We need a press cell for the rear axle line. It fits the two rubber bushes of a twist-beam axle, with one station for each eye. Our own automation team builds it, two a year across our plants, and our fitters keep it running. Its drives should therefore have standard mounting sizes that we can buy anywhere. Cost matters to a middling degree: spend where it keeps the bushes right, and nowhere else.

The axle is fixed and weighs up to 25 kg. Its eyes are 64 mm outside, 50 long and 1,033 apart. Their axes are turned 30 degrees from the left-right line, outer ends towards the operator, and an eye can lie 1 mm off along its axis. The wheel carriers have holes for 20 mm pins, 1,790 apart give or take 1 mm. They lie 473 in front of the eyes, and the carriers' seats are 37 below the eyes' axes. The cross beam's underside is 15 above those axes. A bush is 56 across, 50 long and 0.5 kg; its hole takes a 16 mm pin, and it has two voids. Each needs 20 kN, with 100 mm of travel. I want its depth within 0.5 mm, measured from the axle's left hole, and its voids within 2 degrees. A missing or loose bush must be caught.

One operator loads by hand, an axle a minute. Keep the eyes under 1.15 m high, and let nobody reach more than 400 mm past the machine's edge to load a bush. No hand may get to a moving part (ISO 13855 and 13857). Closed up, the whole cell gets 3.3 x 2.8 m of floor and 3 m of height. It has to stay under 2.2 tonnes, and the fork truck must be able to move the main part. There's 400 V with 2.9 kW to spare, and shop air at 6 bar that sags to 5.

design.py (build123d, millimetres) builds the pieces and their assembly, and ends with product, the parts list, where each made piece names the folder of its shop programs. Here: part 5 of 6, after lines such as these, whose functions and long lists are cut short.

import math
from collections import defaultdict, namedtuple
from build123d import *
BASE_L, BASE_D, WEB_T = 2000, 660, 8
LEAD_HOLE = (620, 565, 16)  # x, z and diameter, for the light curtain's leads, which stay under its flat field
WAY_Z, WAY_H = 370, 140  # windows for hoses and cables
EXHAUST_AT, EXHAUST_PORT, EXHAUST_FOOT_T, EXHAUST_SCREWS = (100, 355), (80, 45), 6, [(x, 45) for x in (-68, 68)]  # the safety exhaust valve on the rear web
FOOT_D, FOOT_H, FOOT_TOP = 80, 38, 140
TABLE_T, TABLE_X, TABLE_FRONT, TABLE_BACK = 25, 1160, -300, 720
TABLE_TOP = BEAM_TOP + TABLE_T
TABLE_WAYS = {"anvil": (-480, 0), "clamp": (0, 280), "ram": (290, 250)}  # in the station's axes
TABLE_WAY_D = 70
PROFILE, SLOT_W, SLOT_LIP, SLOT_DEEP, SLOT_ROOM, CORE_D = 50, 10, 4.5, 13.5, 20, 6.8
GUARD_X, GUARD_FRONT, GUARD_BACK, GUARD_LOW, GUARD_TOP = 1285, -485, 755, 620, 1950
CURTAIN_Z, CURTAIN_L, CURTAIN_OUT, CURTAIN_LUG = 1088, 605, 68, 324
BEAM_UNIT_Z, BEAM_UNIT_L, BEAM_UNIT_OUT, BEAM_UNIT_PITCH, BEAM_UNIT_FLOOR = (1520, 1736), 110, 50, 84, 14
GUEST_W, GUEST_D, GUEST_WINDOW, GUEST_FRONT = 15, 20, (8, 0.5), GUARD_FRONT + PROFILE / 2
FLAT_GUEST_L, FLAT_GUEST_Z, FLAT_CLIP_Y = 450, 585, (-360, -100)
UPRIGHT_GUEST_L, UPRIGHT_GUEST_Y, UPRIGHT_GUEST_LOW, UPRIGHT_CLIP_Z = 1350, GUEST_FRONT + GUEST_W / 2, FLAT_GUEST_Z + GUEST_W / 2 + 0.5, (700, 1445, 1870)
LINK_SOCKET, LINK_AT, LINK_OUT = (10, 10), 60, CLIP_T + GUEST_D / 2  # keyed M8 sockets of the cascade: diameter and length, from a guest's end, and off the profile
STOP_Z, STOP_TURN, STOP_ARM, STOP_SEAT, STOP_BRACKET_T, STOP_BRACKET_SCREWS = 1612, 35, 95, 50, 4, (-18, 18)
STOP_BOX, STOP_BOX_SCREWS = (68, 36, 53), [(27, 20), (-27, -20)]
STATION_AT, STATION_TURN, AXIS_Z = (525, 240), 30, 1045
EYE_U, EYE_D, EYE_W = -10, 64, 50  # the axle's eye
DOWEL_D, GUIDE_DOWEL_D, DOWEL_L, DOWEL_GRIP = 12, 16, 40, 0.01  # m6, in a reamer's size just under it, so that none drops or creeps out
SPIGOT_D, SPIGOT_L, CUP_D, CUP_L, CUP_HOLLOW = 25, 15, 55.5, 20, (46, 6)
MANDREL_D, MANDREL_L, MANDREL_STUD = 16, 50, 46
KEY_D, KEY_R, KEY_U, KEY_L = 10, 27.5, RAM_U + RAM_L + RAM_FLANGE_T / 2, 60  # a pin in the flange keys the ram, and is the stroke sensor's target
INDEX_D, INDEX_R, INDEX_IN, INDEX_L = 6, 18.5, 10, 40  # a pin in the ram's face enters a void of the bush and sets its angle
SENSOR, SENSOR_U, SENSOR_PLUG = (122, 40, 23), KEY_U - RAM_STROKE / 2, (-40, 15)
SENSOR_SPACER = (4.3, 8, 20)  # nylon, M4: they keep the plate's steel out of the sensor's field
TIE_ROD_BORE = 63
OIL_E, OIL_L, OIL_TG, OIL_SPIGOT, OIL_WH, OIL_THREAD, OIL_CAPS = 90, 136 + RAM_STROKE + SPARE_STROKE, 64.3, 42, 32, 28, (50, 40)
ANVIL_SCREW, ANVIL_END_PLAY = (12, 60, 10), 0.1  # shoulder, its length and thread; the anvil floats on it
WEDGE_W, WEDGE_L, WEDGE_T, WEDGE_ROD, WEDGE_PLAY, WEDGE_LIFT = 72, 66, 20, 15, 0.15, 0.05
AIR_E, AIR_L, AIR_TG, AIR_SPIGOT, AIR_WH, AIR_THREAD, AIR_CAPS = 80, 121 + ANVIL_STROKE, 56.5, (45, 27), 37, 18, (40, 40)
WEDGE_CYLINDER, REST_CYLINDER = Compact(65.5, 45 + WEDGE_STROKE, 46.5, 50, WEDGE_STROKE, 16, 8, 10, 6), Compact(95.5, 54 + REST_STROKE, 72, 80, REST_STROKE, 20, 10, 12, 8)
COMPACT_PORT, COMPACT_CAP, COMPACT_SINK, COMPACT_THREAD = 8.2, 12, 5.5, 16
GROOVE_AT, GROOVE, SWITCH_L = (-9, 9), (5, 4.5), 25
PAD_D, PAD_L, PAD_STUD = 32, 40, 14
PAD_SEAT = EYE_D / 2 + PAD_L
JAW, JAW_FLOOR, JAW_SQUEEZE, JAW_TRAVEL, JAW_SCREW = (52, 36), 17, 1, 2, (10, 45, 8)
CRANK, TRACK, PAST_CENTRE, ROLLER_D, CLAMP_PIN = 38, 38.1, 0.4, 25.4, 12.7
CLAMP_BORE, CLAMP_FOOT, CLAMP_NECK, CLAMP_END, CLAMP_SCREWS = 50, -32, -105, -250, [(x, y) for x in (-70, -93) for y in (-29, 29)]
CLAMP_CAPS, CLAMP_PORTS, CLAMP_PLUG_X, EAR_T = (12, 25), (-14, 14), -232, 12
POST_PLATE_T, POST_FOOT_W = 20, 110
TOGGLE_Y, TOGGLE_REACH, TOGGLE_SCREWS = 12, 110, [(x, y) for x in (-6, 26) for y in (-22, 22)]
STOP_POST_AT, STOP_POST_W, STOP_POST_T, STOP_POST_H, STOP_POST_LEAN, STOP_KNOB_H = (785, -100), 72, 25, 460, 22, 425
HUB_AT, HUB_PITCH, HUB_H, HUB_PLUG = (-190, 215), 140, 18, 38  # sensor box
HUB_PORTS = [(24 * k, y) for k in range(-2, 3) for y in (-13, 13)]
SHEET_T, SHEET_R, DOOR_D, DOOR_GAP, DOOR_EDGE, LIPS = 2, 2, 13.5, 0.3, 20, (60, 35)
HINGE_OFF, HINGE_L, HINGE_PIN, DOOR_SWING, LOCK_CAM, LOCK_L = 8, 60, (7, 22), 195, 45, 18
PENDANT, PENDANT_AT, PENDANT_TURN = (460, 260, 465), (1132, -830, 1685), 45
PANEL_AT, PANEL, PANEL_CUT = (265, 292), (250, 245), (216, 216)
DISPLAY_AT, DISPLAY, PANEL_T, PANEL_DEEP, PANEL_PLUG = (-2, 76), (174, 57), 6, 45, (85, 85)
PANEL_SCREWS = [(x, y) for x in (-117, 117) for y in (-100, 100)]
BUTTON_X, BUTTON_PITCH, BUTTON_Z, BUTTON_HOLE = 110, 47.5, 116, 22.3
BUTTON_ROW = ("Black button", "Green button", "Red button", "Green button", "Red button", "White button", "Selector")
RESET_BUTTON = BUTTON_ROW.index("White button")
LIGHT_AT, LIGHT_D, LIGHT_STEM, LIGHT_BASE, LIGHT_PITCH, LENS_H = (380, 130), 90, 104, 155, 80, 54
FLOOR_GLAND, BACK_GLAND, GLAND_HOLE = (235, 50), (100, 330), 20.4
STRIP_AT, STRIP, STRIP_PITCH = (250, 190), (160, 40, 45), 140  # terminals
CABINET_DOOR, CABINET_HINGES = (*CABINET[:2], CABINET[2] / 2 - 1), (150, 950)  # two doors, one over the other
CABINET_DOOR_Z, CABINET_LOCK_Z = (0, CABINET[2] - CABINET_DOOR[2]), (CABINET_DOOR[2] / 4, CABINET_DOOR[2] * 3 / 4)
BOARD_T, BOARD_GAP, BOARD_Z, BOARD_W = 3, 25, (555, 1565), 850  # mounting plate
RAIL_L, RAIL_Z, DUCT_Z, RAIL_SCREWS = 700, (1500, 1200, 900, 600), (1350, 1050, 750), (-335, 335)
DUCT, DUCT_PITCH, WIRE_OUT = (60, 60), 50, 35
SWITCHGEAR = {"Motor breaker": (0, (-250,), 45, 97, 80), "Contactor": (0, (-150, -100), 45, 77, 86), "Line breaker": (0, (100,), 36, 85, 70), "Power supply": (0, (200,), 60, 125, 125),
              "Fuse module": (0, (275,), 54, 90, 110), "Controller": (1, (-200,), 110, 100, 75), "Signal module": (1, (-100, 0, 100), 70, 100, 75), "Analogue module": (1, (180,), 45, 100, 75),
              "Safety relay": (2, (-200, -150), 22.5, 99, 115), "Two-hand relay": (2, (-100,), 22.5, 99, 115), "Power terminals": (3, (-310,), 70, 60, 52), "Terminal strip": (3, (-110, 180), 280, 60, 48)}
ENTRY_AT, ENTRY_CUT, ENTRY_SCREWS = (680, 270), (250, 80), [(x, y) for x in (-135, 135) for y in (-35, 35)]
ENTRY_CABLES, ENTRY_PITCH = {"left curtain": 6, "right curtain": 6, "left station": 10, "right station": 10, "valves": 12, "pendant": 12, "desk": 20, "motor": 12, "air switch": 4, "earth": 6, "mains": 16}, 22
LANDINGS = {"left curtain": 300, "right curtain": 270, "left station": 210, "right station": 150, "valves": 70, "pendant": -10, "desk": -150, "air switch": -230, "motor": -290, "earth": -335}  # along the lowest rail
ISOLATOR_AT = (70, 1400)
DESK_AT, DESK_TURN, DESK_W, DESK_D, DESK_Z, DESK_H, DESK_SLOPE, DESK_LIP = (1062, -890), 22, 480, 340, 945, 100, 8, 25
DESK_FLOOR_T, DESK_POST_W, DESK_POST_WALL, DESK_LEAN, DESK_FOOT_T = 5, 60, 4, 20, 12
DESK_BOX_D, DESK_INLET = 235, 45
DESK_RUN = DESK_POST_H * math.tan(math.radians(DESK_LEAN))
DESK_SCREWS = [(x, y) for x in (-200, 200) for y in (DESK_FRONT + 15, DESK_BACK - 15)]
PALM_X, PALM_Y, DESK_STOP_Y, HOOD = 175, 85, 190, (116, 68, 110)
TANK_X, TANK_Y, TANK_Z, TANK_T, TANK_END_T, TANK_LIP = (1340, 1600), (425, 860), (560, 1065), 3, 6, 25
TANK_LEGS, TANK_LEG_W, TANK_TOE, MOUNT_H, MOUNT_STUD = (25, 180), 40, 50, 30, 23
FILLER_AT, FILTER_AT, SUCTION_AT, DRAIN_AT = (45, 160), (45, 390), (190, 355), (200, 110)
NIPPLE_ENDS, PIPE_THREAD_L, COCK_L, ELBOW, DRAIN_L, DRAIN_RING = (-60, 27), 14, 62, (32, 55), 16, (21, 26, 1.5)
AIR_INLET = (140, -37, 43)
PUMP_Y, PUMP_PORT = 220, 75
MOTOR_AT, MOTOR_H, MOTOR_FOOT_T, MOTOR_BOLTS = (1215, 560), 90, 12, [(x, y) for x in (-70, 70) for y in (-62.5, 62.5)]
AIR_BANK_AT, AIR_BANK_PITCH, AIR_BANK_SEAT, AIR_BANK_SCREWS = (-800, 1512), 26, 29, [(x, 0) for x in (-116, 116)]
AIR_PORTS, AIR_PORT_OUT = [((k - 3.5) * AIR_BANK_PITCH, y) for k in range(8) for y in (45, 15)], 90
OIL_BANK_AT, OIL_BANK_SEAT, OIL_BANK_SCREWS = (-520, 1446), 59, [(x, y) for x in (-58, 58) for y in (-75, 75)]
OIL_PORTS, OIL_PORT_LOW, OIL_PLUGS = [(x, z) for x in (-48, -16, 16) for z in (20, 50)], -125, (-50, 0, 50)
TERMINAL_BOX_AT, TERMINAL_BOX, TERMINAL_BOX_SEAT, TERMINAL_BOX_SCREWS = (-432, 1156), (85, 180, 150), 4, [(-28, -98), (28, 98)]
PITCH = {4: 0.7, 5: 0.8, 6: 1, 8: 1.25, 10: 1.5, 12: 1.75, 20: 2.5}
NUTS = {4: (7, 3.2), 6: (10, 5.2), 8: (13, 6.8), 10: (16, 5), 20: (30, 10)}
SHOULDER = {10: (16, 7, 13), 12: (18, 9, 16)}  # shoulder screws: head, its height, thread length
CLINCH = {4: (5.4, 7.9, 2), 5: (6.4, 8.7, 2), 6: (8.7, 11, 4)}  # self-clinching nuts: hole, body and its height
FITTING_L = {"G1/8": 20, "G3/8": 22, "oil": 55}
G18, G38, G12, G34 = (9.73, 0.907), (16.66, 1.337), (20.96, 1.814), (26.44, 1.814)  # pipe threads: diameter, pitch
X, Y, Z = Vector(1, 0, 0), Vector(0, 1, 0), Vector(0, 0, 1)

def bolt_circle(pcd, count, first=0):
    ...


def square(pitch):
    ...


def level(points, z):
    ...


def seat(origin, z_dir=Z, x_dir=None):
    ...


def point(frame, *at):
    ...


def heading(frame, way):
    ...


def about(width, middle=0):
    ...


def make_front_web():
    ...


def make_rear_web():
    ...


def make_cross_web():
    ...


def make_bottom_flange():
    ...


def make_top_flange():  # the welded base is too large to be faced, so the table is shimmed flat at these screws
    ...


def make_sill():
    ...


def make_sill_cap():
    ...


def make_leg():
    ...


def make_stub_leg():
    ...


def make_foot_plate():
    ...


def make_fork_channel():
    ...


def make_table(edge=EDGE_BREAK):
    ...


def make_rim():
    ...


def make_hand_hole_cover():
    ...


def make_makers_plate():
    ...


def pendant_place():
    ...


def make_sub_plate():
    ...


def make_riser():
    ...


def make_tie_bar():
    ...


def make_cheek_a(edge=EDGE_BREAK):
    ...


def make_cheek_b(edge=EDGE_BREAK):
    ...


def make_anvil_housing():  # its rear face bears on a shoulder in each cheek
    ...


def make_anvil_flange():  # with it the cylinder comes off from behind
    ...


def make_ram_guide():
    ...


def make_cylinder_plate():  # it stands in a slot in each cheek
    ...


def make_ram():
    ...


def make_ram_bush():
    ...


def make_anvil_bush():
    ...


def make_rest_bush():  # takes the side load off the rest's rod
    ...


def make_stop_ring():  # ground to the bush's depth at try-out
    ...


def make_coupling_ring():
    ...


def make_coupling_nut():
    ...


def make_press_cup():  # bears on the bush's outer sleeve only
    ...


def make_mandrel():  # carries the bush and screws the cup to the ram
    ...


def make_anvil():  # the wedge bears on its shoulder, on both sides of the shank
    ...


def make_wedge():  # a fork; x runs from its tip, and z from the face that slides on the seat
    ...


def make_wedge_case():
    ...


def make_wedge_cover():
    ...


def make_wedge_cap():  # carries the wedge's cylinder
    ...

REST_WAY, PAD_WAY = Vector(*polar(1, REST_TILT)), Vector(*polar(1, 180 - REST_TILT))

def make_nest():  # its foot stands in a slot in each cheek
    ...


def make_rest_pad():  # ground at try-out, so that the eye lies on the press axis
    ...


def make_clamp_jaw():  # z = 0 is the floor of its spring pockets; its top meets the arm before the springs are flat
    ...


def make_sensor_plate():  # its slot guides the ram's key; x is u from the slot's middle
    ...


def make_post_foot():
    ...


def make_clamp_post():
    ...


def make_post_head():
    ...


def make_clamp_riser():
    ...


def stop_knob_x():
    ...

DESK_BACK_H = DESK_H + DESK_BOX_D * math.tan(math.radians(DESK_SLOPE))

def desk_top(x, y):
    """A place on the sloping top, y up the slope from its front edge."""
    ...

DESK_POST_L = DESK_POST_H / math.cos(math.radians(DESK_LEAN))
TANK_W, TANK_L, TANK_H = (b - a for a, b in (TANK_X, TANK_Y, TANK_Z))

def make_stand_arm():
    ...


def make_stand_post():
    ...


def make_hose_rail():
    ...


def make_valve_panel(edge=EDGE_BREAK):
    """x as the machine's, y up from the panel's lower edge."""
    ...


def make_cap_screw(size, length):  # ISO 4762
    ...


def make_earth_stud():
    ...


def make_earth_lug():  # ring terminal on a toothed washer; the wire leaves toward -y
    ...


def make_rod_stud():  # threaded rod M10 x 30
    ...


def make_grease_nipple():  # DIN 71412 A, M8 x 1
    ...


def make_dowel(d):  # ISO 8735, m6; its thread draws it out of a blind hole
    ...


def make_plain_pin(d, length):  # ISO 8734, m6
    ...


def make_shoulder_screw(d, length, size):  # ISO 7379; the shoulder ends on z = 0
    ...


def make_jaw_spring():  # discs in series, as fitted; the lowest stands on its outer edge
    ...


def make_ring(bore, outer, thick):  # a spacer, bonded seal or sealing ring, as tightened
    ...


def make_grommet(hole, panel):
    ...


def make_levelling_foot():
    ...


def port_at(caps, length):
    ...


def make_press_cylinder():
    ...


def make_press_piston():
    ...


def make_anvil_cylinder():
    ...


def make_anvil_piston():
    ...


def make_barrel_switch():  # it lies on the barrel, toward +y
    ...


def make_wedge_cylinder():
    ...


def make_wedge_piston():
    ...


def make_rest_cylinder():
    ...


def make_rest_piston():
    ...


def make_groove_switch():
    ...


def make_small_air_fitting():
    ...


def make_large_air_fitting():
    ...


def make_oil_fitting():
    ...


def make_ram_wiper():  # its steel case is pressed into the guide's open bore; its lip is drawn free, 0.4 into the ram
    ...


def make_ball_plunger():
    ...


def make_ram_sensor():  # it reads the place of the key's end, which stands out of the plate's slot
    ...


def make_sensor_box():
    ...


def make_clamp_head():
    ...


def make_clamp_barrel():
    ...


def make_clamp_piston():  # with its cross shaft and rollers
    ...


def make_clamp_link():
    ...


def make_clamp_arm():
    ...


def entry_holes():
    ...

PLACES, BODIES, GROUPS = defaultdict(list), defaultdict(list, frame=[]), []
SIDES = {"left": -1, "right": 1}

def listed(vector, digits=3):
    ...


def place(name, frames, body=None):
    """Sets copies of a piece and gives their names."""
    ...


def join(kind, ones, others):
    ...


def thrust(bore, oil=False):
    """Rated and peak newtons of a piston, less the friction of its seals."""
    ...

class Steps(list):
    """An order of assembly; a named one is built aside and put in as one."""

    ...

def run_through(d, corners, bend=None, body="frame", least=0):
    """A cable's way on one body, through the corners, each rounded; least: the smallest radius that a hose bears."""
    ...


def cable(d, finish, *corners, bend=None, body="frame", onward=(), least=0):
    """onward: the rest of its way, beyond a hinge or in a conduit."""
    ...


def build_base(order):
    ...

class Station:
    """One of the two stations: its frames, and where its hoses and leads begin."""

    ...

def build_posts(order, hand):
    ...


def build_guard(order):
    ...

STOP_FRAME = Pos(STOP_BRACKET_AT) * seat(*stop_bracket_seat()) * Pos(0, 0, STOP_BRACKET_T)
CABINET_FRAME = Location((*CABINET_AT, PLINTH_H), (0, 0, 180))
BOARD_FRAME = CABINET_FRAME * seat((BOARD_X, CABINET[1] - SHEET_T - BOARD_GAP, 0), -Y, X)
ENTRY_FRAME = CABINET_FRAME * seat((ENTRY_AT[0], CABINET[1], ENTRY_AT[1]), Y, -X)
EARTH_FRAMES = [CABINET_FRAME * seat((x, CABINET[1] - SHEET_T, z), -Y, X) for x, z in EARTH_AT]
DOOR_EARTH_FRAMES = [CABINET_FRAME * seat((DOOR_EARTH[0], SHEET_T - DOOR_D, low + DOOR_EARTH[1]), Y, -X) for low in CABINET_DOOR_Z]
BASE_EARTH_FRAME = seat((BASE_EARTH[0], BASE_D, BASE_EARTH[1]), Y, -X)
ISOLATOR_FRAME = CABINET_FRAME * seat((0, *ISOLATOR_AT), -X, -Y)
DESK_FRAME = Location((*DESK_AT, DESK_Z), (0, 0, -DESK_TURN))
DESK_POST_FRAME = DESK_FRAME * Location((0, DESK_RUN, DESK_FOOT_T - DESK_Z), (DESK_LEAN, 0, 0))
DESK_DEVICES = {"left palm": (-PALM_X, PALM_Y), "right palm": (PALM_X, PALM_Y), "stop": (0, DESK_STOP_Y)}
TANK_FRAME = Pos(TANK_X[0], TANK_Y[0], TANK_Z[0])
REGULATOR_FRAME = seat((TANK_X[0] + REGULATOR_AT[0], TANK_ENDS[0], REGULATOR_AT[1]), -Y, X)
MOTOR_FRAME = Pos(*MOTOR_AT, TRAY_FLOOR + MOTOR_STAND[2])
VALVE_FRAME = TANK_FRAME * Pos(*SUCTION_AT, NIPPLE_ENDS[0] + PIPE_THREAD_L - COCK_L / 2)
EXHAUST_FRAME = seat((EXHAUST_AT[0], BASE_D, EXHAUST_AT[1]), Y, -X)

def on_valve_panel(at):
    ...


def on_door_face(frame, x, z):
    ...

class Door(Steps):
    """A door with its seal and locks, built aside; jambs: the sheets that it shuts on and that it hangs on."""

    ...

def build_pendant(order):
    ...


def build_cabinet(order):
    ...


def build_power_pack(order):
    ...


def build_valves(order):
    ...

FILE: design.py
def build_desk(order):
    stand, box = Steps("desk"), Steps("desk box")
    foot = stand.put("Desk foot", [DESK_FRAME * Pos(0, DESK_RUN, -DESK_Z)])
    column = stand.put("Desk post", [DESK_POST_FRAME], Z, 50)
    join("weld", column, foot + stand.put("Desk floor", [DESK_FRAME * Pos(0, 0, -DESK_FLOOR_T)], Z, 50))
    stand.put("Conduit fitting", [DESK_POST_FRAME * seat((-DESK_POST_W / 2, 0, DESK_INLET), -X)], -heading(DESK_FRAME, X), 30)
    shell, right, up = box.put("Desk shell", [DESK_FRAME]), heading(DESK_FRAME, X), heading(DESK_FRAME * desk_top(0, 0), Z)
    for side in SIDES.values():
        box.clinch_nuts(4, shell, [point(DESK_FRAME, x, y, SHEET_T) for x, y in DESK_SCREWS if x * side > 0], Z, right * (60 * side))
    sides = [box.put("Desk side", [DESK_FRAME * seat((x, 0, 0), X, Y)], way, 30)[0] for x, way in ((-DESK_W / 2, -right), (DESK_W / 2 - SHEET_T, right))]
    join("weld", shell, sides + box.put("Hood", [DESK_FRAME * desk_top(x, PALM_Y) for x in (-PALM_X, PALM_X)], up, 30))  # TIG
    for name, at in DESK_DEVICES.items():
        frame = DESK_FRAME * desk_top(*at)
        if name == "stop":
            box.bring(place("Desk stop", [frame]) + place("Stop collar", [frame]), up, 30)
        else:  # it goes in under its hood
            box.put("Palm button", [frame], path=[listed(up * 16), listed(heading(frame, Y) * -150)])
        contacts = "Stop contacts" if name == "stop" else "Palm contacts"
        box.put(contacts, [frame * Pos(0, 0, -SHEET_T)], path=[listed(up * -20), listed(heading(frame, Y) * (PALM_Y - at[1] + 20)), listed(Z * -DESK_BACK_H)])
    stand.mount(box, Z, 50)
    stand.screws("Button", 4, 10, [point(DESK_FRAME, *at, -DESK_FLOOR_T) for at in DESK_SCREWS], -Z)
    order.mount(stand, -Y, 500)


# ======== Hoses and cables ========
HOSE, LEAD, EARTH = "black rubber", "grey plastic", "#7aa820 plastic"
TURN_Y = 560  # where the runs in the base turn toward the rear web
RAM_HOSE_R, PUMP_HOSE_R = 100, 115  # the least bend radii of wire-braid oil hoses DN6 and DN8, EN 853


def to_cabinet(name):
    """The last corners of a cable: through the entry plate, along the wall and up into its terminals. The mains go on to the isolator."""
    at, lane = point(ENTRY_FRAME, entry_holes()[name]), ENTRY_AT[1] + 50 + 16 * (list(ENTRY_CABLES)[::-1].index(name))
    on_wall = lambda x, z: point(BOARD_FRAME, x, z, BOARD_T + WIRE_OUT)
    inside = on_wall(0, lane)
    way_in = [(at.X, at.Y - 120, at.Z), (at.X, inside.Y, at.Z)]
    if name == "mains":
        return way_in + [point(ISOLATOR_FRAME, 0, y, -45) for y in (ENTRY_AT[1] - ISOLATOR_AT[1], -36)]
    slant = max(0, 8 * ENTRY_CABLES[name] - abs(on_wall(LANDINGS[name], lane).X - at.X))  # a short step aside is taken aslant
    return way_in + [(at.X, inside.Y, inside.Z - slant)] + [on_wall(LANDINGS[name], z) for z in (lane, RAIL_Z[-1] - SWITCHGEAR["Terminal strip"][3] / 2)]


def through_base(start, name):
    last = to_cabinet(name)
    return [(start.X, start.Y, WAY_Z), (last[0][0], TURN_Y, WAY_Z)] + last[1:]

def lay_station(station):
    at, side, ports, switches = station.at, station.side, station.ports(), station.switches()
    mouth = lambda frame, size="G1/8", more=0: point(frame, 0, 0, FITTING_L[size] + more)
    way = lambda name, h, u=0, v=0: at(TABLE_WAYS[name][0] + u, TABLE_WAYS[name][1] + v, h)
    ring = [lambda h, p=p: way("clamp", h, *p) for p in bolt_circle(44, 6)]
    gap = EYE_U - 25 * side  # between the risers, under the nest
    runs = [[mouth(ports["anvil"][0], "G3/8"), mouth(ports["anvil"][0], "G3/8", 50), way("anvil", -190, -8, 14)],
            [mouth(ports["anvil"][1], "G3/8"), mouth(ports["anvil"][1], "G3/8", 100)],
            [mouth(ports["wedge"][0]), mouth(ports["wedge"][0], more=50), at(-250, 110, 80), at(-250, 110, -200), ring[2](-250)],
            [mouth(ports["wedge"][1]), mouth(ports["wedge"][1], more=35), at(-215, 100, 75), at(-215, 100, -200), ring[3](-265)],
            [mouth(ports["rest"][0]), mouth(ports["rest"][0], more=34), at(EYE_U - 115 * side, -105, -356), at(gap, -95, -356), at(gap, 190, -356), ring[5](-356)],
            [mouth(ports["rest"][1]), mouth(ports["rest"][1], more=32), at(EYE_U - 90 * side, 160, -90), ring[4](-200)],
            [mouth(ports["clamp"][0]), mouth(ports["clamp"][0], more=45), at(10, 400, -120), ring[0](-240)],
            [mouth(ports["clamp"][1]), mouth(ports["clamp"][1], more=45), at(-20, 410, -120), ring[1](-240)]]
    for k, run in enumerate(runs, 0 if side < 0 else len(runs)):
        port, lane = point(on_valve_panel(AIR_BANK_AT), *AIR_PORTS[k], AIR_PORT_OUT), WAY_Z - 45 + 6 * k
        hang, sway = port.Y - 52 + 18 * (k % 2), 16 * math.sin(2.4 * k)
        cable(8, HOSE, *run, (run[-1].X, run[-1].Y, lane), (port.X, TURN_Y, lane), (port.X, hang, lane), (port.X - sway, hang, 1000), (port.X + sway, hang, 1300), (port.X, hang, port.Z), port, bend=30)
    runs = [[mouth(ports["ram"][0], "oil"), mouth(ports["ram"][0], "oil", 125), at(645, 250, -225), way("ram", -225, -10, 12)],
            [mouth(ports["ram"][1], "oil"), mouth(ports["ram"][1], "oil", 190), way("ram", -290, 12, -10)]]
    for k, run in enumerate(runs, 0 if side < 0 else len(runs)):
        port, lane = oil_port(k), WAY_Z - 27 + 18 * k
        cable(14, HOSE, *run, (run[-1].X, run[-1].Y, lane), (port.X, TURN_Y, lane), (port.X, port.Y, lane), port, least=RAM_HOSE_R)
    leads = [[point(s, 0, 44, 0), point(s, 0, 110, 0)] for s in switches["anvil"]]
    leads += [[point(s, side * GROOVE[1] / 2, 0, 12), point(s, side * 150, 0, 12)] for s in switches["wedge"]]
    for s, foot, under in zip(switches["rest"], (-5, 120) if side > 0 else (-5, -85), (gap + 12 * side, gap + 20 * side)):
        out = s.position - station.rest_way * ((s.position - station.rest.position).dot(station.rest_way) + 14)
        leads.append([s.position, out, at(EYE_U + 25 * side, -112, -235), at(foot, -150, -330), at(foot, -185, -392), at(under + 55 * side, -190, -385), at(under, -135, -372), at(under, 150, -372)])
    leads.append([point(station.clamp, CLAMP_PLUG_X, 0, TRACK - 66), point(station.clamp, CLAMP_PLUG_X, 0, -120)])
    leads.append([point(station.sensor, SENSOR_PLUG[0], 0, SENSOR[2] + SENSOR_PLUG[1] + z) for z in (0, 35)] + [at(SENSOR_U - 100, 190, -190)])
    for run, port in zip(leads, HUB_PORTS):
        cable(3, LEAD, *run, point(station.hub, *port, 150), point(station.hub, *port, HUB_H + HUB_PLUG), bend=25)
    low = TABLE_TOP - AXIS_Z + HUB_H / 2
    cable(10, LEAD, point(station.hub, HUB_PITCH / 2 + 25, 0, HUB_H / 2), at(-55, HUB_AT[1], low), way("clamp", low), *through_base(way("clamp", low), f"{station.hand} station"), bend=33)


def oil_port(k):
    return point(on_valve_panel(OIL_BANK_AT), OIL_PORTS[k][0], OIL_PORT_LOW, OIL_PORTS[k][1])


def lay_power():
    pump = lambda x: point(MOTOR_FRAME, x, PUMP_Y, MOTOR_H)
    feed, back, strainer = oil_port(4), oil_port(5), point(TANK_FRAME, *FILTER_AT, TANK_H + TANK_END_T + 24)
    tail = point(VALVE_FRAME, -ELBOW[1], 0, -COCK_L / 2 - ELBOW[0])
    cable(25, HOSE, tail, tail - X * 40, pump(PUMP_PORT + 40), pump(PUMP_PORT))
    cable(16, HOSE, pump(-PUMP_PORT), pump(-190), (900, 740, 530), (-300, 740, 530), (feed.X, feed.Y, 530), feed, least=PUMP_HOSE_R)
    cable(16, HOSE, back, (back.X, back.Y, 580), (-300, strainer.Y, 580), (1195, strainer.Y, 580), (1195, strainer.Y, strainer.Z), strainer - X * 50, least=PUMP_HOSE_R)
    inlet, outlet, bank = point(REGULATOR_FRAME, AIR_INLET), point(REGULATOR_FRAME, -44, -7, 43), on_valve_panel(AIR_BANK_AT)
    cable(10, LEAD, inlet, (inlet.X, inlet.Y, 540), (inlet.X, 1020, 540), (inlet.X, 1020, 6), (inlet.X, 1600, 6))
    switch, entry = point(REGULATOR_FRAME, 42, 60, 33), Vector(to_cabinet("air switch")[0])
    cable(4, LEAD, switch, switch + Y * 21, (1310, switch.Y + 21, switch.Z), (1331, 440, switch.Z), (1331, 840, switch.Z), (1331, 840, 465), (entry.X, entry.Y, 465), *to_cabinet("air switch"))
    air, dump = point(bank, -100, -85, 18), lambda x, y=0: point(EXHAUST_FRAME, x, y, EXHAUST_PORT[1])
    cable(10, HOSE, outlet, (1323, outlet.Y, outlet.Z), (1323, 860, outlet.Z), (1323, 860, 487), (450, 860, 487), dump(-EXHAUST_PORT[0] - 90), dump(-EXHAUST_PORT[0]))
    cable(10, HOSE, dump(EXHAUST_PORT[0]), dump(EXHAUST_PORT[0] + 90), (-250, 860, 487), (air.X, 860, 487), (air.X, air.Y, 650), air)
    box, plug = on_valve_panel(TERMINAL_BOX_AT), point(bank, 100, -85, 18)
    gland, second, trunk, third = (point(box, 0, s * (TERMINAL_BOX[1] / 2 + 22), z) for s, z in ((1, 85), (1, 45), (-1, 60), (-1, 110)))
    cable(8, LEAD, plug, plug - Z * 85, (plug.X, gland.Y, plug.Z - 85), (gland.X, gland.Y, plug.Z - 85), gland)
    for k, y in enumerate(OIL_PLUGS):
        start = point(on_valve_panel(OIL_BANK_AT), 92, y, 35)
        cable(4, HOSE, start, start + X * (20 + 5 * k), (start.X + 20 + 5 * k, start.Y, second.Z + 70), second + Z * 25, second)
    blocking = point(on_valve_panel(OIL_BANK_AT), -2, 128, 35)
    cable(4, HOSE, blocking, blocking + X * 129, (blocking.X + 129, blocking.Y, second.Z + 70), second + Z * 25, second)
    cable(8, LEAD, dump(0, 95), dump(0, 200), (-200, 900, 555), (third.X, third.Y, 700), third)
    cable(12, LEAD, trunk, (trunk.X, trunk.Y, 480), (-250, 780, 480), Vector(to_cabinet("valves")[0]) + Z * 110, *to_cabinet("valves"))
    motor = point(MOTOR_FRAME, 0, 75, MOTOR_H + 108)
    cable(12, HOSE, motor, motor + Y * 75, Vector(to_cabinet("motor")[0]) + Z * 130, *to_cabinet("motor"))
    earth, entry = point(BASE_EARTH_FRAME, 0, -24, 3.5), to_cabinet("earth")
    cable(6, EARTH, earth, (earth.X, earth.Y, entry[0][2]), *entry)
    cable(16, HOSE, (500, 1600, 9), (500, 800, 9), Vector(to_cabinet("mains")[0][:2]) + Z * 9, *to_cabinet("mains"))


def lay_controls():
    hole_x, hole_z, _ = LEAD_HOLE
    for hand, side in SIDES.items():
        on_post = lambda z: Vector(side * (GUARD_X - PROFILE / 2 - 40), GUARD_FRONT, z)
        droop = [(-1218, -480, 490), (-1190, -460, 310), (-1100, -410, 170), (-1100, -380, 480), (-1070, -280, hole_z)] if side < 0 else [on_post(500), (1100, -300, hole_z)]
        inside = Vector(side * hole_x, 300, hole_z)
        onward = through_base(inside, f"{hand} curtain")
        entry = (onward[1][0], onward[1][1] + 200, WAY_Z)
        cable(6, LEAD, on_post(CURTAIN_Z - CURTAIN_L / 2 - 12), *droop, (side * 900, -200, hole_z), (inside.X, -170, hole_z), inside, *onward[:2], entry, bend=90, onward=run_through(6, onward[1:])[1:])
        chain = [CURTAIN_Z + CURTAIN_L / 2] + [z for middle in BEAM_UNIT_Z for z in about(BEAM_UNIT_L, middle)]
        for low, high in zip(chain[::2], chain[1::2]):
            cable(5, LEAD, on_post(low) + X * (20 * side), on_post(high) + X * (20 * side))
        x, y, z, socket = side * (GUARD_X - PROFILE / 2 - LINK_OUT), GUEST_FRONT + LINK_AT, UPRIGHT_GUEST_LOW + LINK_AT, GUEST_W / 2 + LINK_SOCKET[1]
        cable(4, HOSE, (x, GUARD_FRONT, CURTAIN_Z - CURTAIN_L / 2 - LINK_SOCKET[1]), (x, GUARD_FRONT, z), (x, UPRIGHT_GUEST_Y - socket, z))  # host to upright guest
        cable(4, HOSE, (x, UPRIGHT_GUEST_Y + socket, z), (x, y, z), (x, y, FLAT_GUEST_Z + socket))  # and on to the flat one
    inside = lambda *at: point(pendant_place(), *at)
    strip = lambda x: [inside(STRIP_AT[0] + x, STRIP_AT[1], z) for z in (130, SHEET_T + STRIP[2])]
    stop = point(STOP_FRAME, STOP_BOX[0] / 2 + 18, 0, 16)
    cable(12, HOSE, stop, stop + heading(STOP_FRAME, X) * 70, inside(*FLOOR_GLAND, STOP_Z - PENDANT_AT[2] - 25), inside(*FLOOR_GLAND, 130), *strip(-20), bend=60)
    out = [inside(BACK_GLAND[0], y, BACK_GLAND[1]) for y in (120, PENDANT[1] + 80)]
    behind, entry = GUARD_BACK + PROFILE / 2 + 7, to_cabinet("pendant")
    along = [(GUARD_X + 10, y, GUARD_TOP + 7) for y in (GUARD_FRONT - 10, behind + 40)] + [(GUARD_X + 10, behind, GUARD_TOP - 200), (GUARD_X + 10, behind, 605), (entry[0][0], behind, 605)]
    cable(12, HOSE, *strip(-60)[::-1], *out, *along, *entry)  # tied to the guard's top rail and rear post
    cable(6, LEAD, inside(*LIGHT_AT, PENDANT[2] - 14), inside(*LIGHT_AT, 330), inside(STRIP_AT[0] + 60, STRIP_AT[1], 250), strip(60)[1])
    panel = on_door_face(pendant_place(), *PANEL_AT)
    plug = [point(panel, PANEL_PLUG[0] + x, PANEL_PLUG[1] + y, z) for x, y, z in ((60, -50, -28), (60, 0, -28), (60, 0, -98), (0, 0, -98), (0, 0, -PANEL_DEEP - 20))]
    cable(8, LEAD, *strip(20)[::-1], inside(435, 35, 30), inside(435, 35, 90), inside(430, 130, 210), onward=run_through(8, plug, body="pendant door"))  # a slack loop beside the hinges
    for k in range(len(BUTTON_ROW)):
        button = on_door_face(pendant_place(), BUTTON_X + k * BUTTON_PITCH, BUTTON_Z)
        if k == RESET_BUTTON:  # wired through to the safety relays
            behind = [point(button, 0, y, z) for y, z in ((90, -100), (0, -100), (0, -SHEET_T - 50))]
            cable(4, LEAD, *strip(40)[::-1], inside(425, 45, 40), inside(425, 45, 100), inside(420, 140, 190), onward=run_through(4, behind, body="pendant door"))
            continue
        for y, finish in ((8, "blue plastic"), (-8, LEAD)):  # 24 V, and back to the panel's input
            end = lambda z: point(panel, 12 * (k - 5), y - 90, z)
            cable(2, finish, point(button, 0, y, -SHEET_T - 50), point(button, 0, y, y - 75), end(y - 75), end(-PANEL_DEEP), body="pendant door")
    inlet = lambda x, y=0: point(DESK_POST_FRAME, x, y, DESK_INLET)
    loop = [(973, -399), (690, -430), (600, -260), (730, -80), (900, -170), (1045, -285), (1290, -100), (1385, 40), (1360, 190), (1280, 350), (1150, 720)]
    conduit = [inlet(-DESK_POST_W / 2 - 30), inlet(-130), *level(loop, 10.5), Vector(to_cabinet("desk")[0][:2]) + Z * 10.5, *to_cabinet("desk")]
    cable(20, HOSE, *conduit, bend=110)
    for y, at in zip((-4.5, 0, 4.5), DESK_DEVICES.values()):
        device = DESK_FRAME * desk_top(*at)
        down = [point(device, 0, 0, -SHEET_T - 50), point(device, 0, 0, -80), point(DESK_POST_FRAME, 0, y, DESK_POST_L + 28), inlet(0, y), inlet(-DESK_POST_W / 2, y)]
        cable(4, LEAD, *down, bend=14, onward=run_through(20, conduit, 110))  # four cores, on through the conduit


def lay_cabinet():
    on_board = lambda x, z, out=WIRE_OUT: point(BOARD_FRAME, x, z, BOARD_T + out)

    def lug(name, copy, up, x=0):
        """A unit's upper (1) or lower (-1) terminals, and the height of the duct that they look into."""
        row, places, _, height, _ = SWITCHGEAR[name]
        return places[copy] + x, RAIL_Z[row] + up * height / 2, RAIL_Z[row] + up * (RAIL_Z[0] - DUCT_Z[0])

    def into_duct(x, z, duct):
        """From a terminal through the duct's nearest slot."""
        slot, up = DUCT_PITCH * min(range(-6, 7), key=lambda k: abs(k * DUCT_PITCH - x)), math.copysign(1, duct - z)
        return [on_board(x, z)] + ([on_board(x, z + up * 12), on_board(slot, duct - up * 42)] if x != slot else []) + [on_board(slot, duct)]

    def wire(d, one, other):
        edge = math.copysign(RAIL_L / 2 + 30, one[0] + other[0])
        round_end = [] if one[2] == other[2] else [on_board(edge, one[2]), on_board(edge, other[2])]
        cable(d, HOSE if d > 5 else "blue plastic", *into_duct(*one), *round_end, *into_duct(*other)[::-1])

    terminals = lambda x: lug("Terminal strip", 0, 1, x - SWITCHGEAR["Terminal strip"][1][0])
    pole = lambda y: point(ISOLATOR_FRAME, 0, y, -45)
    for name in ("Motor breaker", "Line breaker"):
        x, z, over = lug(name, 0, 1)
        cable(8, HOSE, pole(36), pole(over - ISOLATOR_AT[1]), on_board(x, over), on_board(x, z))
    tail, bar = lambda frame, more=0: point(frame, 0, -24 - more, 3.5), lug("Power terminals", 0, 1, -20)
    sheath_end = pole(RAIL_Z[-1] - 100 - ISOLATOR_AT[1])
    cable(4, EARTH, sheath_end, on_board(bar[0] + 10, RAIL_Z[-1] - 100), on_board(bar[0] + 10, lug("Power terminals", 0, -1)[1]))  # the mains' earth core
    from_bar = lambda edge: into_duct(*bar) + [on_board(edge, bar[2])]
    for earth, edge, z in zip(EARTH_FRAMES, (400, -400), (BOARD_Z[1] + 50, 900)):
        cable(5, EARTH, *from_bar(edge), on_board(edge, z), tail(earth, 100), tail(earth))
    for name, low, earth in zip(("lower", "upper"), CABINET_DOOR_Z, DOOR_EARTH_FRAMES):
        slack = [point(CABINET_FRAME, x, y, low + z) for x, y, z in ((920, 250, 300), (940, 30, 300), (940, 30, 350), (915, 150, 480))]
        cable(5, EARTH, *from_bar(410), on_board(410, low + 300), *slack, onward=run_through(5, [tail(earth, 30), tail(earth)], body=f"{name} cabinet door"))
    wire(8, lug("Motor breaker", 0, -1), lug("Contactor", 0, -1))
    wire(6, lug("Contactor", 0, 1), lug("Contactor", 1, 1, 10))
    wire(8, lug("Contactor", 1, -1), lug("Power terminals", 0, 1, 20))
    wire(6, lug("Line breaker", 0, -1), lug("Power supply", 0, -1))
    wire(5, lug("Power supply", 0, -1, 4), lug("Fuse module", 0, -1, -22))
    wire(5, lug("Fuse module", 0, -1, 22), lug("Controller", 0, 1))
    modules = [("Signal module", k) for k in range(3)] + [("Analogue module", 0)]
    for module, x in zip(modules, ("valves", "right station", "pendant", "left station")):
        wire(5, lug("Controller", 0, 1, 50), lug(*module, 1))
        wire(5, lug(*module, -1), terminals(LANDINGS[x]))
    stop, curtain, hands = relays = ("Safety relay", 0), ("Safety relay", 1), ("Two-hand relay", 0)
    for relay, sources in zip(relays, (("desk", "pendant"), ("left curtain", "right curtain", "pendant"), ("desk",))):  # two channels of input, and the reset button
        for source in sources:
            wire(5, lug(*relay, -1, -5), terminals(LANDINGS[source]))
        wire(3, lug(*relay, 1, 8), lug("Controller", 0, -1, -50))  # its state, for the display
    for k in range(2):  # the stop relay feeds each contactor's coil, and starts only through both their mirror contacts
        wire(4, lug(*stop, 1), lug("Contactor", k, -1, 12))
        wire(3, lug(*stop, 1, -8), lug("Contactor", k, -1, 18))
    wire(3, lug("Contactor", 0, 1, 18), lug("Contactor", 1, 1, 18))
    # The valves' 24 V, in two channels through the contacts of all three relays; the position switches of the exhaust and blocking valves come back the same way
    wire(5, lug("Fuse module", 0, -1, 10), lug(*stop, 1, 4))
    wire(5, lug(*stop, -1, 5), lug(*curtain, -1))
    wire(5, lug(*curtain, 1), lug(*hands, 1))
    wire(5, lug(*hands, -1, 5), terminals(LANDINGS["valves"] - 20))


def lay_cables():
    for hand in SIDES:
        lay_station(Station(hand))
    lay_power()
    lay_controls()
    lay_cabinet()


def build_machine():
    # Rod ends, studs and the screws of all that moves or shakes get thread locker, which is left out
    order = Steps()
    build_base(order)
    for hand in SIDES:
        Station(hand).build(order)
        build_posts(order, hand)
    build_valves(order)
    build_guard(order)
    jambs = build_cabinet(order)
    build_power_pack(order)
    for name, z, earth in zip(("lower", "upper"), CABINET_DOOR_Z, DOOR_EARTH_FRAMES):
        leaf = Door(f"{name} cabinet", "Cabinet", CABINET_FRAME * Pos(0, 0, z), CABINET_DOOR, CABINET_HINGES, CABINET_LOCK_Z, jambs, lug=True)
        leaf.earth_stud(earth, SHEET_T, leaf.body)
        leaf.hang(order)
    build_pendant(order)
    build_desk(order)
    lay_cables()
    return GROUPS + order


# ======== Parts list ========
WHITE, BLACK, BRIGHT, ANODISED = "white paint", "blackened steel", "steel", "aluminium"
S235, DC01, C45, TOOL, ALLOY = "mild steel S235", "steel DC01", "steel C45", "tool steel O1", "alloy steel 42CrMo4"
MADE = {
    (S235, WHITE): ("Front web", "Rear web", "Cross web", "Bottom flange", "Top flange", "Sill", "Sill cap", "Leg", "Stub leg", "Foot plate", "Fork channel", "Rim", "Hand-hole cover", "Wing bracket", "Back bracket",
                    "Stop bracket", "Pendant arm", "Tie bar", "Cheek A", "Cheek B", "Anvil flange", "Post foot", "Clamp post", "Post head", "Clamp riser", "Stop post", "Tower foot", "Tower", "Tower cap", "Plinth", "Anchor lug", "Door lug",
                    "Desk floor", "Desk post", "Desk foot", "Tray", "Tray leg", "Tray foot", "Tray shoe", "Motor stand", "Tank side", "Tank floor", "Tank baffle", "Tank end", "Tank lid", "Stand arm", "Stand post", "Hose rail", "Valve panel"),
    (DC01, WHITE): ("Pendant shell", "Pendant roof", "Pendant floor", "Pendant door", "Cabinet wall", "Cabinet lock side", "Cabinet hinge side", "Cabinet end", "Cabinet door", "Desk shell", "Desk side", "Hood",
                    "Pendant lip", "Cabinet lip", "Cross rail"),
    (C45, WHITE): ("Anvil housing", "Ram guide", "Cylinder plate"),
    (S235, "dark steel"): ("Table",),
    (S235, BLACK): ("Sub-plate", "Riser", "Sensor plate", "Wedge cap", "Wing cover"),
    (C45, BLACK): ("Wedge case", "Wedge cover", "Pin keeper"),
    (C45, "zinc steel"): ("Coupling nut", "Coupling ring"),
    (ALLOY, BRIGHT): ("Ram", "Anvil"),
    (ALLOY, BLACK): ("Mandrel",),
    (TOOL, BRIGHT): ("Stop ring", "Wedge"),
    (TOOL, BLACK): ("Press cup", "Rest pad", "Clamp jaw", "Locating pin", "Diamond pin"),
    ("phosphor bronze", "bronze"): ("Ram bush", "Anvil bush", "Rest bush"),
    ("aluminium 7075-T6", "black anodised"): ("Nest",),
    ("aluminium 6063-T6", ANODISED): ("Front post", "Mullion", "Wing rail", "Back rail"),
    ("PC", "clear"): ("Wing pane", "Inner pane", "Outer pane"),
    ("brass C260", "brass"): ("Makers plate",),
    ("galvanised steel DX51D", "zinc steel"): ("Mounting plate",),
}


def thread(male, size, start, way, length, pitch=None):
    size, pitch = size if isinstance(size, tuple) else (size, pitch or PITCH[size])
    return {"male": male, "d": size, "pitch": pitch, "from": listed(start), "to": listed(Vector(start) + way * length)}


def stud(size, length, z=0, pitch=None):
    return [thread(True, size, (0, 0, z), -Z, length, pitch)]


def tap(size, points, way, depth, pitch=None):
    return [thread(False, size, at, way, depth, pitch) for at in points]


def tie_rod_threads(side, length, caps, pitch, screw, port):
    return tap(screw, square(pitch), Z, 22) + tap(port, [(0, -side / 2, z) for z in port_at(caps, length)], Y, 15)


def compact_threads(size):
    return tap(G18, [(0, -size.side / 2, z) for z in (COMPACT_PORT, size.length - COMPACT_PORT)], Y, 7)


def rod_thread(size):
    return tap(size.thread, [(0, 0, size.length + size.rod_out)], -Z, COMPACT_THREAD)

def bought_units():
    """What is sold as a unit: its name, then each part's material, finish, grams and threads."""
    steel, alu, black, grey, barrel = ("steel", "zinc steel"), "aluminium", ("PA6", "black plastic"), ("PA6", "grey plastic"), stud(22, 14, pitch=1.5)
    rod, behind = ("steel", "chrome"), tap(22, [(0, 0, 0)], -Z, 14, 1.5)
    contacts = (*grey, 35, behind)
    return {
        "tie-rod oil cylinder 63/28 x 105, 160 bar, G1/2": {"Press cylinder": ("steel", WHITE, 7700, tie_rod_threads(OIL_E, OIL_L, OIL_CAPS, OIL_TG, 12, G12)),
                                                            "Press piston": (*rod, 2050, stud(20, OIL_THREAD, -OIL_WH, 1.5))},
        "tie-rod air cylinder 63 x 55, G3/8, tapped rod, two reed switches": {"Anvil cylinder": (alu, WHITE, 1750, tie_rod_threads(AIR_E, AIR_L, AIR_CAPS, AIR_TG, 8, G38)),
                                                                       "Anvil piston": (*rod, 620, tap(ANVIL_SCREW[2], [(0, 0, -AIR_WH)], Z, AIR_THREAD)), "Anvil switch": (*black, 12)},
        "compact air cylinder 50 x 55, G1/8, with two 24 V magnetic switches whose window is taught, up to 30 long": {
            "Wedge cylinder": (alu, "#8d858e paint", 690, compact_threads(WEDGE_CYLINDER)), "Wedge piston": (*rod, 215, rod_thread(WEDGE_CYLINDER)), "Wedge switch": (*black, 5)},
        "compact air cylinder 80 x 25, G1/8, with two reed switches": {"Rest cylinder": (alu, "#5a4c4c paint", 1200, compact_threads(REST_CYLINDER)),
                                                                       "Rest piston": (*rod, 420, rod_thread(REST_CYLINDER)), "Rest switch": (*black, 5)},
        "power clamp with air cylinder 50, 280 N m, offset arm": {"Clamp head": ("steel", BLACK, 3600), "Clamp barrel": (alu, "#6a6068 paint", 1300, tap(G18, [(CLAMP_END, y, TRACK) for y in CLAMP_PORTS], X, 8)),
                                                                    "Clamp piston": (*rod, 620), "Clamp link": ("steel", BLACK, 130), "Clamp arm": ("steel", BLACK, 680)},
        "upright toggle clamp, 3 kN": {"Toggle base": (*steel, 150), "Toggle bar": (*steel, 130), "Toggle link": (*steel, 45), "Toggle handle": (*steel, 170), "Toggle grip": ("PVC", "#e2741c plastic", 60)},
        "push-in fitting G1/8, 8 mm tube": {"Small air fitting": ("brass", "nickel", 14, stud(G18, 6))},
        "push-in fitting G3/8, 8 mm tube": {"Large air fitting": ("brass", "nickel", 35, stud(G38, 9))},
        "hose fitting G1/2, 250 bar": {"Oil fitting": (*steel, 140, stud(G12, 14))},
        "press-in rod wiper 50 x 58 x 6 with steel case": {"Ram wiper": ("TPU", "blue plastic", 9)},
        "press-fit ball plunger 6 x 7": {"Ball plunger": ("stainless steel", "stainless steel", 1)},
        "cone-head grease nipple M8 x 1": {"Grease nipple": (*steel, 4, stud(8, 5.5, pitch=1))},
        **{f"hardened dowel pin {d} m6 x {DOWEL_L} with extracting thread, ISO 8735": {name: ("steel", BRIGHT, grams)} for name, d, grams in (("Dowel", DOWEL_D, 32), ("Guide dowel", GUIDE_DOWEL_D, 56))},
        **{f"hardened dowel pin {d} m6 x {length}, ISO 8734": {name: ("steel", BRIGHT, grams)} for name, d, length, grams in (("Key pin", KEY_D, KEY_L, 37), ("Index pin", INDEX_D, INDEX_L, 9))},
        **{f"shoulder screw {d} x {length}, M{size}, ISO 7379, 12.9": {name: ("alloy steel 12.9", BLACK, grams, stud(size, SHOULDER[d][2]))}
           for name, (d, length, size), grams in (("Jaw screw", JAW_SCREW, 42), ("Anvil screw", ANVIL_SCREW, 78))},
        "stack of nine disc springs DIN 2093 A, 20 x 10.2 x 1.1, in series, 13.95 free": {"Jaw spring": ("spring steel 51CrV4", BLACK, 18)},
        f"rubber grommet for a {TABLE_WAY_D} mm hole, {TABLE_T} mm plate": {"Table grommet": ("rubber", "black rubber", 18)},
        f"rubber grommet for a {LEAD_HOLE[2]} mm hole, {WEB_T} mm plate": {"Web grommet": ("rubber", "black rubber", 2)},
        "inductive stroke sensor, 104 long, 24 V, 4 to 20 mA, repeats to 0.1": {"Ram sensor": (*black, 140)},
        "round spacer M4 x 20, bore 4.3, outside 8, nylon": {"Sensor spacer": ("PA6", "white plastic", 0.8)},
        "sensor box with ten M12 plugs, 24 V": {"Sensor box": (*black, 380)},
        "levelling foot M20, pad 80, 2000 kg": {"Levelling foot": ("steel", WHITE, 1650, stud(20, FOOT_TOP - FOOT_H - 12, FOOT_TOP))},
        "star knob 42, M10 x 60": {"Star knob": (*black, 65, stud(10, 60))},
        "rubber buffer mount 40 x 30, two studs M8": {"Rubber mount": ("steel", "black rubber", 100, stud(8, MOUNT_STUD) + stud(8, MOUNT_STUD, MOUNT_H + MOUNT_STUD))},
        "flanged weld stud M6 x 12": {"Weld stud": (S235, WHITE, 2.3, stud(6, 10, 12))},
        "flanged weld stud M8 x 20": {"Motor stud": (S235, WHITE, 7, stud(8, 18, 20))},
        "earth stud M6 x 16": {"Earth stud": ("brass", "nickel", 5, stud(6, 16))},
        "earth ring terminal M6 with toothed lock washer": {"Earth lug": ("copper", "zinc steel", 2)},
        "hexagon standoff M6 x 25": {"Standoff": (*steel, 22, tap(6, [(0, 0, 0)], Z, BOARD_GAP))},
        **{f"hammer nut for slot 10, M{size}": {f"Hammer nut M{size}": (*steel, 7, tap(size, [(0, 0, 2.5)], -Z, 8.5))} for size in (6, 8)},
        "cube connector 50, three ways": {"Corner cube": (alu, ANODISED, 170)},
        "die-cast corner gusset 75 x 110 for slot 10": {"Gusset": (alu, ANODISED, 240)},
        "pane gasket for slot 10 and 5 mm, cut to length": {"Pane gasket": ("rubber EPDM", "black rubber", 105)},
        "safety light curtain 14 mm, 24 V, host of a cascade, emitter or receiver": {"Light curtain": (alu, WHITE, 1900), "Curtain window": ("acrylic", "#5a4a20 plastic", 25)},
        **{f"safety light curtain 14 mm, 24 V, slim guest {GUEST_W} x {GUEST_D} with its clips, field {length} with no blind ends, emitter or receiver":
           {f"{kind} curtain guest": (alu, "black anodised", grams), f"{kind} guest clip": (alu, ANODISED, clip_grams)}
           for kind, length, grams, clip_grams in (("Upright", UPRIGHT_GUEST_L, 560, 16), ("Flat", FLAT_GUEST_L, 200, 22))},
        "safety light beam 24 V, emitter or receiver": {"Beam unit": (alu, WHITE, 280)},
        "emergency stop station 68 x 68, 24 V, 2 NC": {"Stop box": (*black, 85), "Stop lid": ("ABS", "yellow plastic", 40), "Stop head": ("PA6", "red plastic", 28)},
        "lift-off hinge 12 x 60, socket to weld on, pin to screw on": {"Hinge pin": (S235, WHITE, 56), "Hinge socket": (S235, WHITE, 25)},
        "self-adhesive door seal 10 x 13, soft section, as a frame for the cabinet": {"Cabinet seal": ("rubber EPDM", "black rubber", 190)},
        "self-adhesive door seal 10 x 13, soft section, as a frame for the pendant": {"Pendant seal": ("rubber EPDM", "black rubber", 80)},
        "cam lock 19 x 18, cam 45 with ramps": {"Lock barrel": ("zinc", "black paint", 30, stud(19, LOCK_L, pitch=1)), "Lock plug": ("zinc", "black paint", 20), "Lock cam": (*steel, 18),
                                     "Lock nut": (*steel, 3, tap(19, [(0, 0, 0)], Z, 3, 1))},
        "text operator panel with keypad and eight inputs, 24 V 12 W": {"Operator panel": ("ABS", "white plastic", 1500, [thread(True, 4, at, -Z, 10) for at in PANEL_SCREWS]), "Display": ("glass", "#20242a plastic", 60),
                                                       "Function keys": ("PC", "#8c8894 plastic", 30), "Number keys": ("PC", "#d4d6da plastic", 25)},
        "push button or selector 22 mm, 24 V, with legend holder": {"Button holder": (*black, 16, barrel), "Button label": ("ABS", "white plastic", 1), "Selector": (*black, 6), "Button contacts": contacts,
                                                                    **{f"{colour} button": ("PC", f"{shade} plastic", 3) for colour, shade in (("Black", "black"), ("Green", "#1d5c50"), ("Red", "#a01c34"), ("White", "white"))}},
        "palm button 22 mm, 56 mm head, 24 V, NO and NC": {"Palm button": (*black, 40, barrel), "Palm contacts": contacts},
        "emergency stop button 22 mm, 24 V, 2 NC, with yellow collar": {"Desk stop": ("PA6", "#c23a24 plastic", 35, barrel), "Stop collar": ("ABS", "yellow plastic", 8), "Stop contacts": contacts},
        "stack light 90, three tiers, 24 V 15 W": {"Stack light": (*black, 700, barrel), "Light nut": (*black, 5, tap(22, [(0, 0, 0)], Z, 6, 1.5)),
                                                   **{f"{colour} lens": ("PC", f"{shade} plastic", 70) for colour, shade in (("Green", "#14705f"), ("Amber", "#f0a018"), ("Red", "#a01420"))}},
        "cable gland M20 x 1.5": {"Cable gland": (*black, 13, stud(20, 10, pitch=1.5)), "Gland nut": (*black, 2, tap(20, [(0, 0, 0)], Z, 6, 1.5))},
        "conduit fitting M20 x 1.5": {"Conduit fitting": (*black, 18, stud(20, 8, pitch=1.5))},
        "cable entry plate with eleven gripping grommets": {"Entry plate": (*grey, 260)},
        "terminal strip, 15 ways, 24 V": {"Pendant terminals": (*grey, 160, tap(5, [(x, 0) for x in about(STRIP_PITCH)], Z, 10))},
        "lockable isolator switch 400 V 25 A, with terminal shrouds": {"Isolator handle": ("PA6", "red plastic", 50, barrel), "Isolator": (*grey, 190, behind)},
        "top-hat rail 35 x 7.5, 700 long": {"DIN rail": (*steel, 240)},
        "slotted wiring duct 60 x 60, 700 long": {"Wiring duct": ("PVC", "grey plastic", 290), "Duct cover": ("PVC", "grey plastic", 110)},
        **{rating: {name: (*grey, grams)} for name, rating, grams in (
            ("Motor breaker", "motor protection breaker 400 V, 4 to 6.3 A", 330), ("Contactor", "contactor 400 V 9 A, coil 24 V, with mirror contact", 480), ("Line breaker", "circuit breaker 400 V 4 A, two poles", 240),
            ("Power supply", "power supply 400 V to 24 V 10 A", 1100), ("Fuse module", "electronic fuses 24 V, four ways of 1 to 10 A", 170),
            ("Controller", "PLC 24 V, 14 inputs, 2 analogue inputs, 10 outputs", 430), ("Signal module", "PLC module 24 V, 16 inputs, 8 outputs 2 A", 310),
            ("Analogue module", "PLC module 24 V, 4 analogue inputs", 180), ("Safety relay", "safety relay 24 V, two channels, four contacts, monitored reset, 30 ms", 190),
            ("Two-hand relay", "two-hand relay 24 V, ISO 13851 type III C, 20 ms", 190), ("Terminal strip", "terminal strip 24 V, 54 ways", 480),
            ("Power terminals", "terminal block 400 V under a cover: three ways for the motor, seven for earth", 210))},
        "motor 90L 400 V 2.2 kW with gear pump 10 l/min": {"Motor pump": (alu, "#26232a paint", 22000)},
        "filler breather G1/2 with dipstick": {"Filler": ("PA6", "white plastic", 25, stud(G12, 12))},
        "return filter G1/2 with drop pipe": {"Return filter": (alu, WHITE, 650, stud(G12, 12))},
        "weld-in barrel nipple G3/4": {"Suction nipple": (S235, WHITE, 180, stud(G34, PIPE_THREAD_L, NIPPLE_ENDS[1]) + stud(G34, PIPE_THREAD_L, NIPPLE_ENDS[0] + PIPE_THREAD_L))},
        "suction strainer G3/4, 125 um": {"Strainer": (*steel, 120, tap(G34, [(0, 0, 0)], Z, PIPE_THREAD_L + 2))},
        "ball valve G3/4 with lever": {"Suction valve": ("brass", "nickel", 260, [t for way in (Z, -Z) for t in tap(G34, [way * (COCK_L / 2)], -way, PIPE_THREAD_L + 1)]), "Suction lever": (*steel, 70)},
        "hose elbow G3/4 for a 19 mm hose": {"Suction elbow": (*steel, 190, stud(G34, PIPE_THREAD_L, PIPE_THREAD_L))},
        "weld-on socket G1/2": {"Drain socket": (S235, WHITE, 45, tap(G12, [(0, 0, 0)], Z, DRAIN_L))},
        "screw plug DIN 908 G1/2": {"Drain plug": (*steel, 50, stud(G12, PIPE_THREAD_L))},
        "sealing ring DIN 7603 A, 21 x 26 x 1.5": {"Sealing ring": ("copper", "copper", 2.5)},
        "bonded seal M8, 8.7 x 14 x 1, nitrile": {"Bonded seal": (*steel, 0.6)},
        "air service unit G3/8: lock-out valve, filter regulator, gauge, pressure switch": {"Regulator strap": ("steel", WHITE, 90), "Filter regulator": ("zinc", "black paint", 850), "Lock-out valve": (alu, "#1c48b0 paint", 520)},
        "valve terminal, eight spring-centred 5/3 valves with exhaust throttles (centre open to exhaust for clamps and anvils, shut for wedges and rests), 24 V 1 W a coil": {"Air valves": (alu, "#4a4448 paint", 3400)},
        "safety exhaust and soft-start valve G3/8, two monitored channels, 24 V 2 W a coil": {"Exhaust valve": (alu, ANODISED, 2100)},
        "oil manifold: relief, unloading and monitored blocking valves, two size 03 valves with check and flow control, 24 V 30 W a coil": {"Oil valves": ("steel", WHITE, 18100)},
        "terminal box 85 x 180 x 150, 24 V": {"Terminal box": ("ABS", "white plastic", 650)},
    }


def parts_list():
    pieces = {name: {"folder": name.lower().replace(" ", "_").replace("-", "_"), "material": material, "finish": finish} for (material, finish), names in MADE.items() for name in names}
    pieces["Tray"]["inside"] = "#2a2226 paint"
    pieces["Rest pad"]["threads"] = stud(REST_CYLINDER.thread, PAD_STUD)
    pieces["Mandrel"]["threads"] = stud(10, MANDREL_STUD)
    pieces["Ram"]["threads"] = tap(10, [(0, 0, SPIGOT_L + 1)], Z, 20)
    pieces["Nest"]["threads"] = tap(REST_CYLINDER.thread, [-PAD_WAY * PAD_SEAT], -PAD_WAY, PAD_STUD + 3)
    pieces["Post head"]["threads"] = tap(REST_CYLINDER.thread, [(0, TOGGLE_Y - TOGGLE_REACH)], Z, POST_PLATE_T)
    pieces["Stop post"]["threads"] = tap(10, [(stop_knob_x(), STOP_KNOB_H, STOP_POST_T / 2)], -Z, STOP_POST_T)
    pieces["Wedge"]["threads"] = tap(WEDGE_CYLINDER.thread, [(WEDGE_L, 0, WEDGE_ROD - WEDGE_LIFT)], -X, 18)
    for sold_as, parts in bought_units().items():
        for name, (material, finish, grams, *threads) in parts.items():
            pieces[name] = {"bought": sold_as, "material": material, "finish": finish, "grams": grams, **({"threads": threads[0]} if threads else {})}
    standards = {"Cap screw": "ISO4762", "Button screw": "ISO7380", "Countersunk screw": "ISO10642"}
    for name in PLACES:
        kind, _, size = name.rpartition(" ")
        if kind in standards:
            pieces[name] = {"bought": f"{standards[kind]} {size}"}
    pieces |= {f"Nut M{size}": {"bought": f"ISO4032 M{size}" if size <= 8 else f"ISO4035 M{size}"} for size in NUTS}
    pieces |= {f"Clinch nut M{size}": {"bought": f"CLINCH M{size}"} for size in CLINCH}
    for name in ("Table grommet", "Web grommet"):
        pieces[name]["flexible"] = True
    return pieces | {"Washer": {"bought": "ISO7089 M6"}, "Wall screw": {"bought": "ISO7380 M6x10", "finish": WHITE}, "Cheek screw": {"bought": "ISO4762 M10x25", "finish": WHITE},
                     "Rod stud": {"bought": "ROD M10x30"}, "Stop bolt": {"bought": "ISO4017 M10x60"}}


def placed(name, piece):
    return [frame * piece for frame in PLACES[name]]


def inflow(fluid, bar, key, cylinder, caps):
    """From the hose's end in a front fitting to the cylinder's chamber."""
    return {"of": fluid, "bar": bar, "in": listed(point(Station("left").ports()[key][0], 0, 0, 4)), "out": listed(point(cylinder, 0, -22, caps[0] + 20)), "bore": 4}


def both(moves, seconds):
    return {"move": {f"{hand} {name}": to for hand in SIDES for name, to in moves.items()}, "seconds": seconds}


if __name__ == "__main__":
    order = build_machine()
    rated, peak = thrust(TIE_ROD_BORE, oil=True)
    assembly = Compound(children=[
        *placed("Front web", make_front_web()),  # Front web
        *placed("Cross web", make_cross_web()),  # Cross web
        *placed("Rear web", make_rear_web()),  # Rear web
        *placed("Bottom flange", make_bottom_flange()),  # Bottom flange
        *placed("Top flange", make_top_flange()),  # Top flange
        *placed("Sill", make_sill()),  # Sill
        *placed("Sill cap", make_sill_cap()),  # Sill cap
        *placed("Leg", make_leg()),  # Leg
        *placed("Foot plate", make_foot_plate()),  # Foot plate
        *placed("Stub leg", make_stub_leg()),  # Stub leg
        *placed("Fork channel", make_fork_channel()),  # Fork channel
        *placed("Stand arm", make_stand_arm()),  # Stand arm
        *placed("Stand post", make_stand_post()),  # Stand post
        *placed("Hose rail", make_hose_rail()),  # Hose rail
        *placed("Valve panel", make_valve_panel()),  # Valve panel
        *placed("Levelling foot", make_levelling_foot()),  # Levelling foot
        *placed("Earth stud", make_earth_stud()),  # Earth stud
        *placed("Earth lug", make_earth_lug()),  # Earth lug
        *placed("Web grommet", make_grommet(LEAD_HOLE[2], WEB_T)),  # Web grommet
        *placed("Makers plate", make_makers_plate()),  # Makers plate
        *placed("Hand-hole cover", make_hand_hole_cover()),  # Hand-hole cover
        *placed("Table", make_table()),  # Table
        *placed("Table grommet", make_grommet(TABLE_WAY_D, TABLE_T)),  # Table grommet
        *placed("Rim", make_rim()),  # Rim
        *placed("Sub-plate", make_sub_plate()),  # Sub-plate
        *placed("Riser", make_riser()),  # Riser
        *placed("Cheek A", make_cheek_a()),  # Cheek A
        *placed("Tie bar", make_tie_bar()),  # Tie bar
        *placed("Ram guide", make_ram_guide()),  # Ram guide
        *placed("Ram bush", make_ram_bush()),  # Ram bush
        *placed("Ram wiper", make_ram_wiper()),  # Ram wiper
        *placed("Stop ring", make_stop_ring()),  # Stop ring
        *placed("Ram", make_ram()),  # Ram
        *placed("Key pin", make_plain_pin(KEY_D, KEY_L)),  # Key pin
        *placed("Index pin", make_plain_pin(INDEX_D, INDEX_L)),  # Index pin
        *placed("Grease nipple", make_grease_nipple()),  # Grease nipple
        *placed("Coupling nut", make_coupling_nut()),  # Coupling nut
        *placed("Coupling ring", make_coupling_ring()),  # Coupling ring
        *placed("Press cup", make_press_cup()),  # Press cup
        *placed("Mandrel", make_mandrel()),  # Mandrel
        *placed("Ball plunger", make_ball_plunger()),  # Ball plunger
        *placed("Sensor plate", make_sensor_plate()),  # Sensor plate
        *placed("Sensor spacer", make_ring(*SENSOR_SPACER)),  # Sensor spacer
        *placed("Ram sensor", make_ram_sensor()),  # Ram sensor
        *placed("Cylinder plate", make_cylinder_plate()),  # Cylinder plate
        *placed("Press cylinder", make_press_cylinder()),  # Press cylinder
        *placed("Press piston", make_press_piston()),  # Press piston
        *placed("Oil fitting", make_oil_fitting()),  # Oil fitting
        *placed("Anvil housing", make_anvil_housing()),  # Anvil housing
        *placed("Anvil bush", make_anvil_bush()),  # Anvil bush
        *placed("Anvil flange", make_anvil_flange()),  # Anvil flange
        *placed("Anvil cylinder", make_anvil_cylinder()),  # Anvil cylinder
        *placed("Anvil piston", make_anvil_piston()),  # Anvil piston
        *placed("Anvil switch", make_barrel_switch()),  # Anvil switch
        *placed("Large air fitting", make_large_air_fitting()),  # Large air fitting
        *placed("Wedge case", make_wedge_case()),  # Wedge case
        *placed("Anvil", make_anvil()),  # Anvil
        *placed("Anvil screw", make_shoulder_screw(*ANVIL_SCREW)),  # Anvil screw
        *placed("Wedge cover", make_wedge_cover()),  # Wedge cover
        *placed("Wedge cap", make_wedge_cap()),  # Wedge cap
        *placed("Wedge cylinder", make_wedge_cylinder()),  # Wedge cylinder
        *placed("Wedge piston", make_wedge_piston()),  # Wedge piston
        *placed("Wedge switch", make_groove_switch()),  # Wedge switch
        *placed("Rod stud", make_rod_stud()),  # Rod stud
        *placed("Wedge", make_wedge()),  # Wedge
        *placed("Small air fitting", make_small_air_fitting()),  # Small air fitting
        *placed("Nest", make_nest()),  # Nest
        *placed("Rest bush", make_rest_bush()),  # Rest bush
        *placed("Rest pad", make_rest_pad()),  # Rest pad
        *placed("Rest cylinder", make_rest_cylinder()),  # Rest cylinder
        *placed("Rest piston", make_rest_piston()),  # Rest piston
        *placed("Rest switch", make_groove_switch()),  # Rest switch
        *placed("Clamp barrel", make_clamp_barrel()),  # Clamp barrel
        *placed("Clamp piston", make_clamp_piston()),  # Clamp piston
        *placed("Clamp head", make_clamp_head()),  # Clamp head
        *placed("Clamp link", make_clamp_link()),  # Clamp link
        *placed("Clamp arm", make_clamp_arm()),  # Clamp arm
        *placed("Clamp jaw", make_clamp_jaw()),  # Clamp jaw
        *placed("Jaw spring", make_jaw_spring()),  # Jaw spring
        *placed("Jaw screw", make_shoulder_screw(*JAW_SCREW)),  # Jaw screw
        *placed("Cheek B", make_cheek_b()),  # Cheek B
        *placed("Cheek screw", make_cap_screw(10, 25)),  # Cheek screw
        *placed("Guide dowel", make_dowel(GUIDE_DOWEL_D)),  # Guide dowel
        *placed("Sensor box", make_sensor_box()),  # Sensor box
        *placed("Post foot", make_post_foot()),  # Post foot
        *placed("Clamp post", make_clamp_post()),  # Clamp post
        *placed("Post head", make_post_head()),  # Post head
        *placed("Clamp riser", make_clamp_riser()),  # Clamp riser
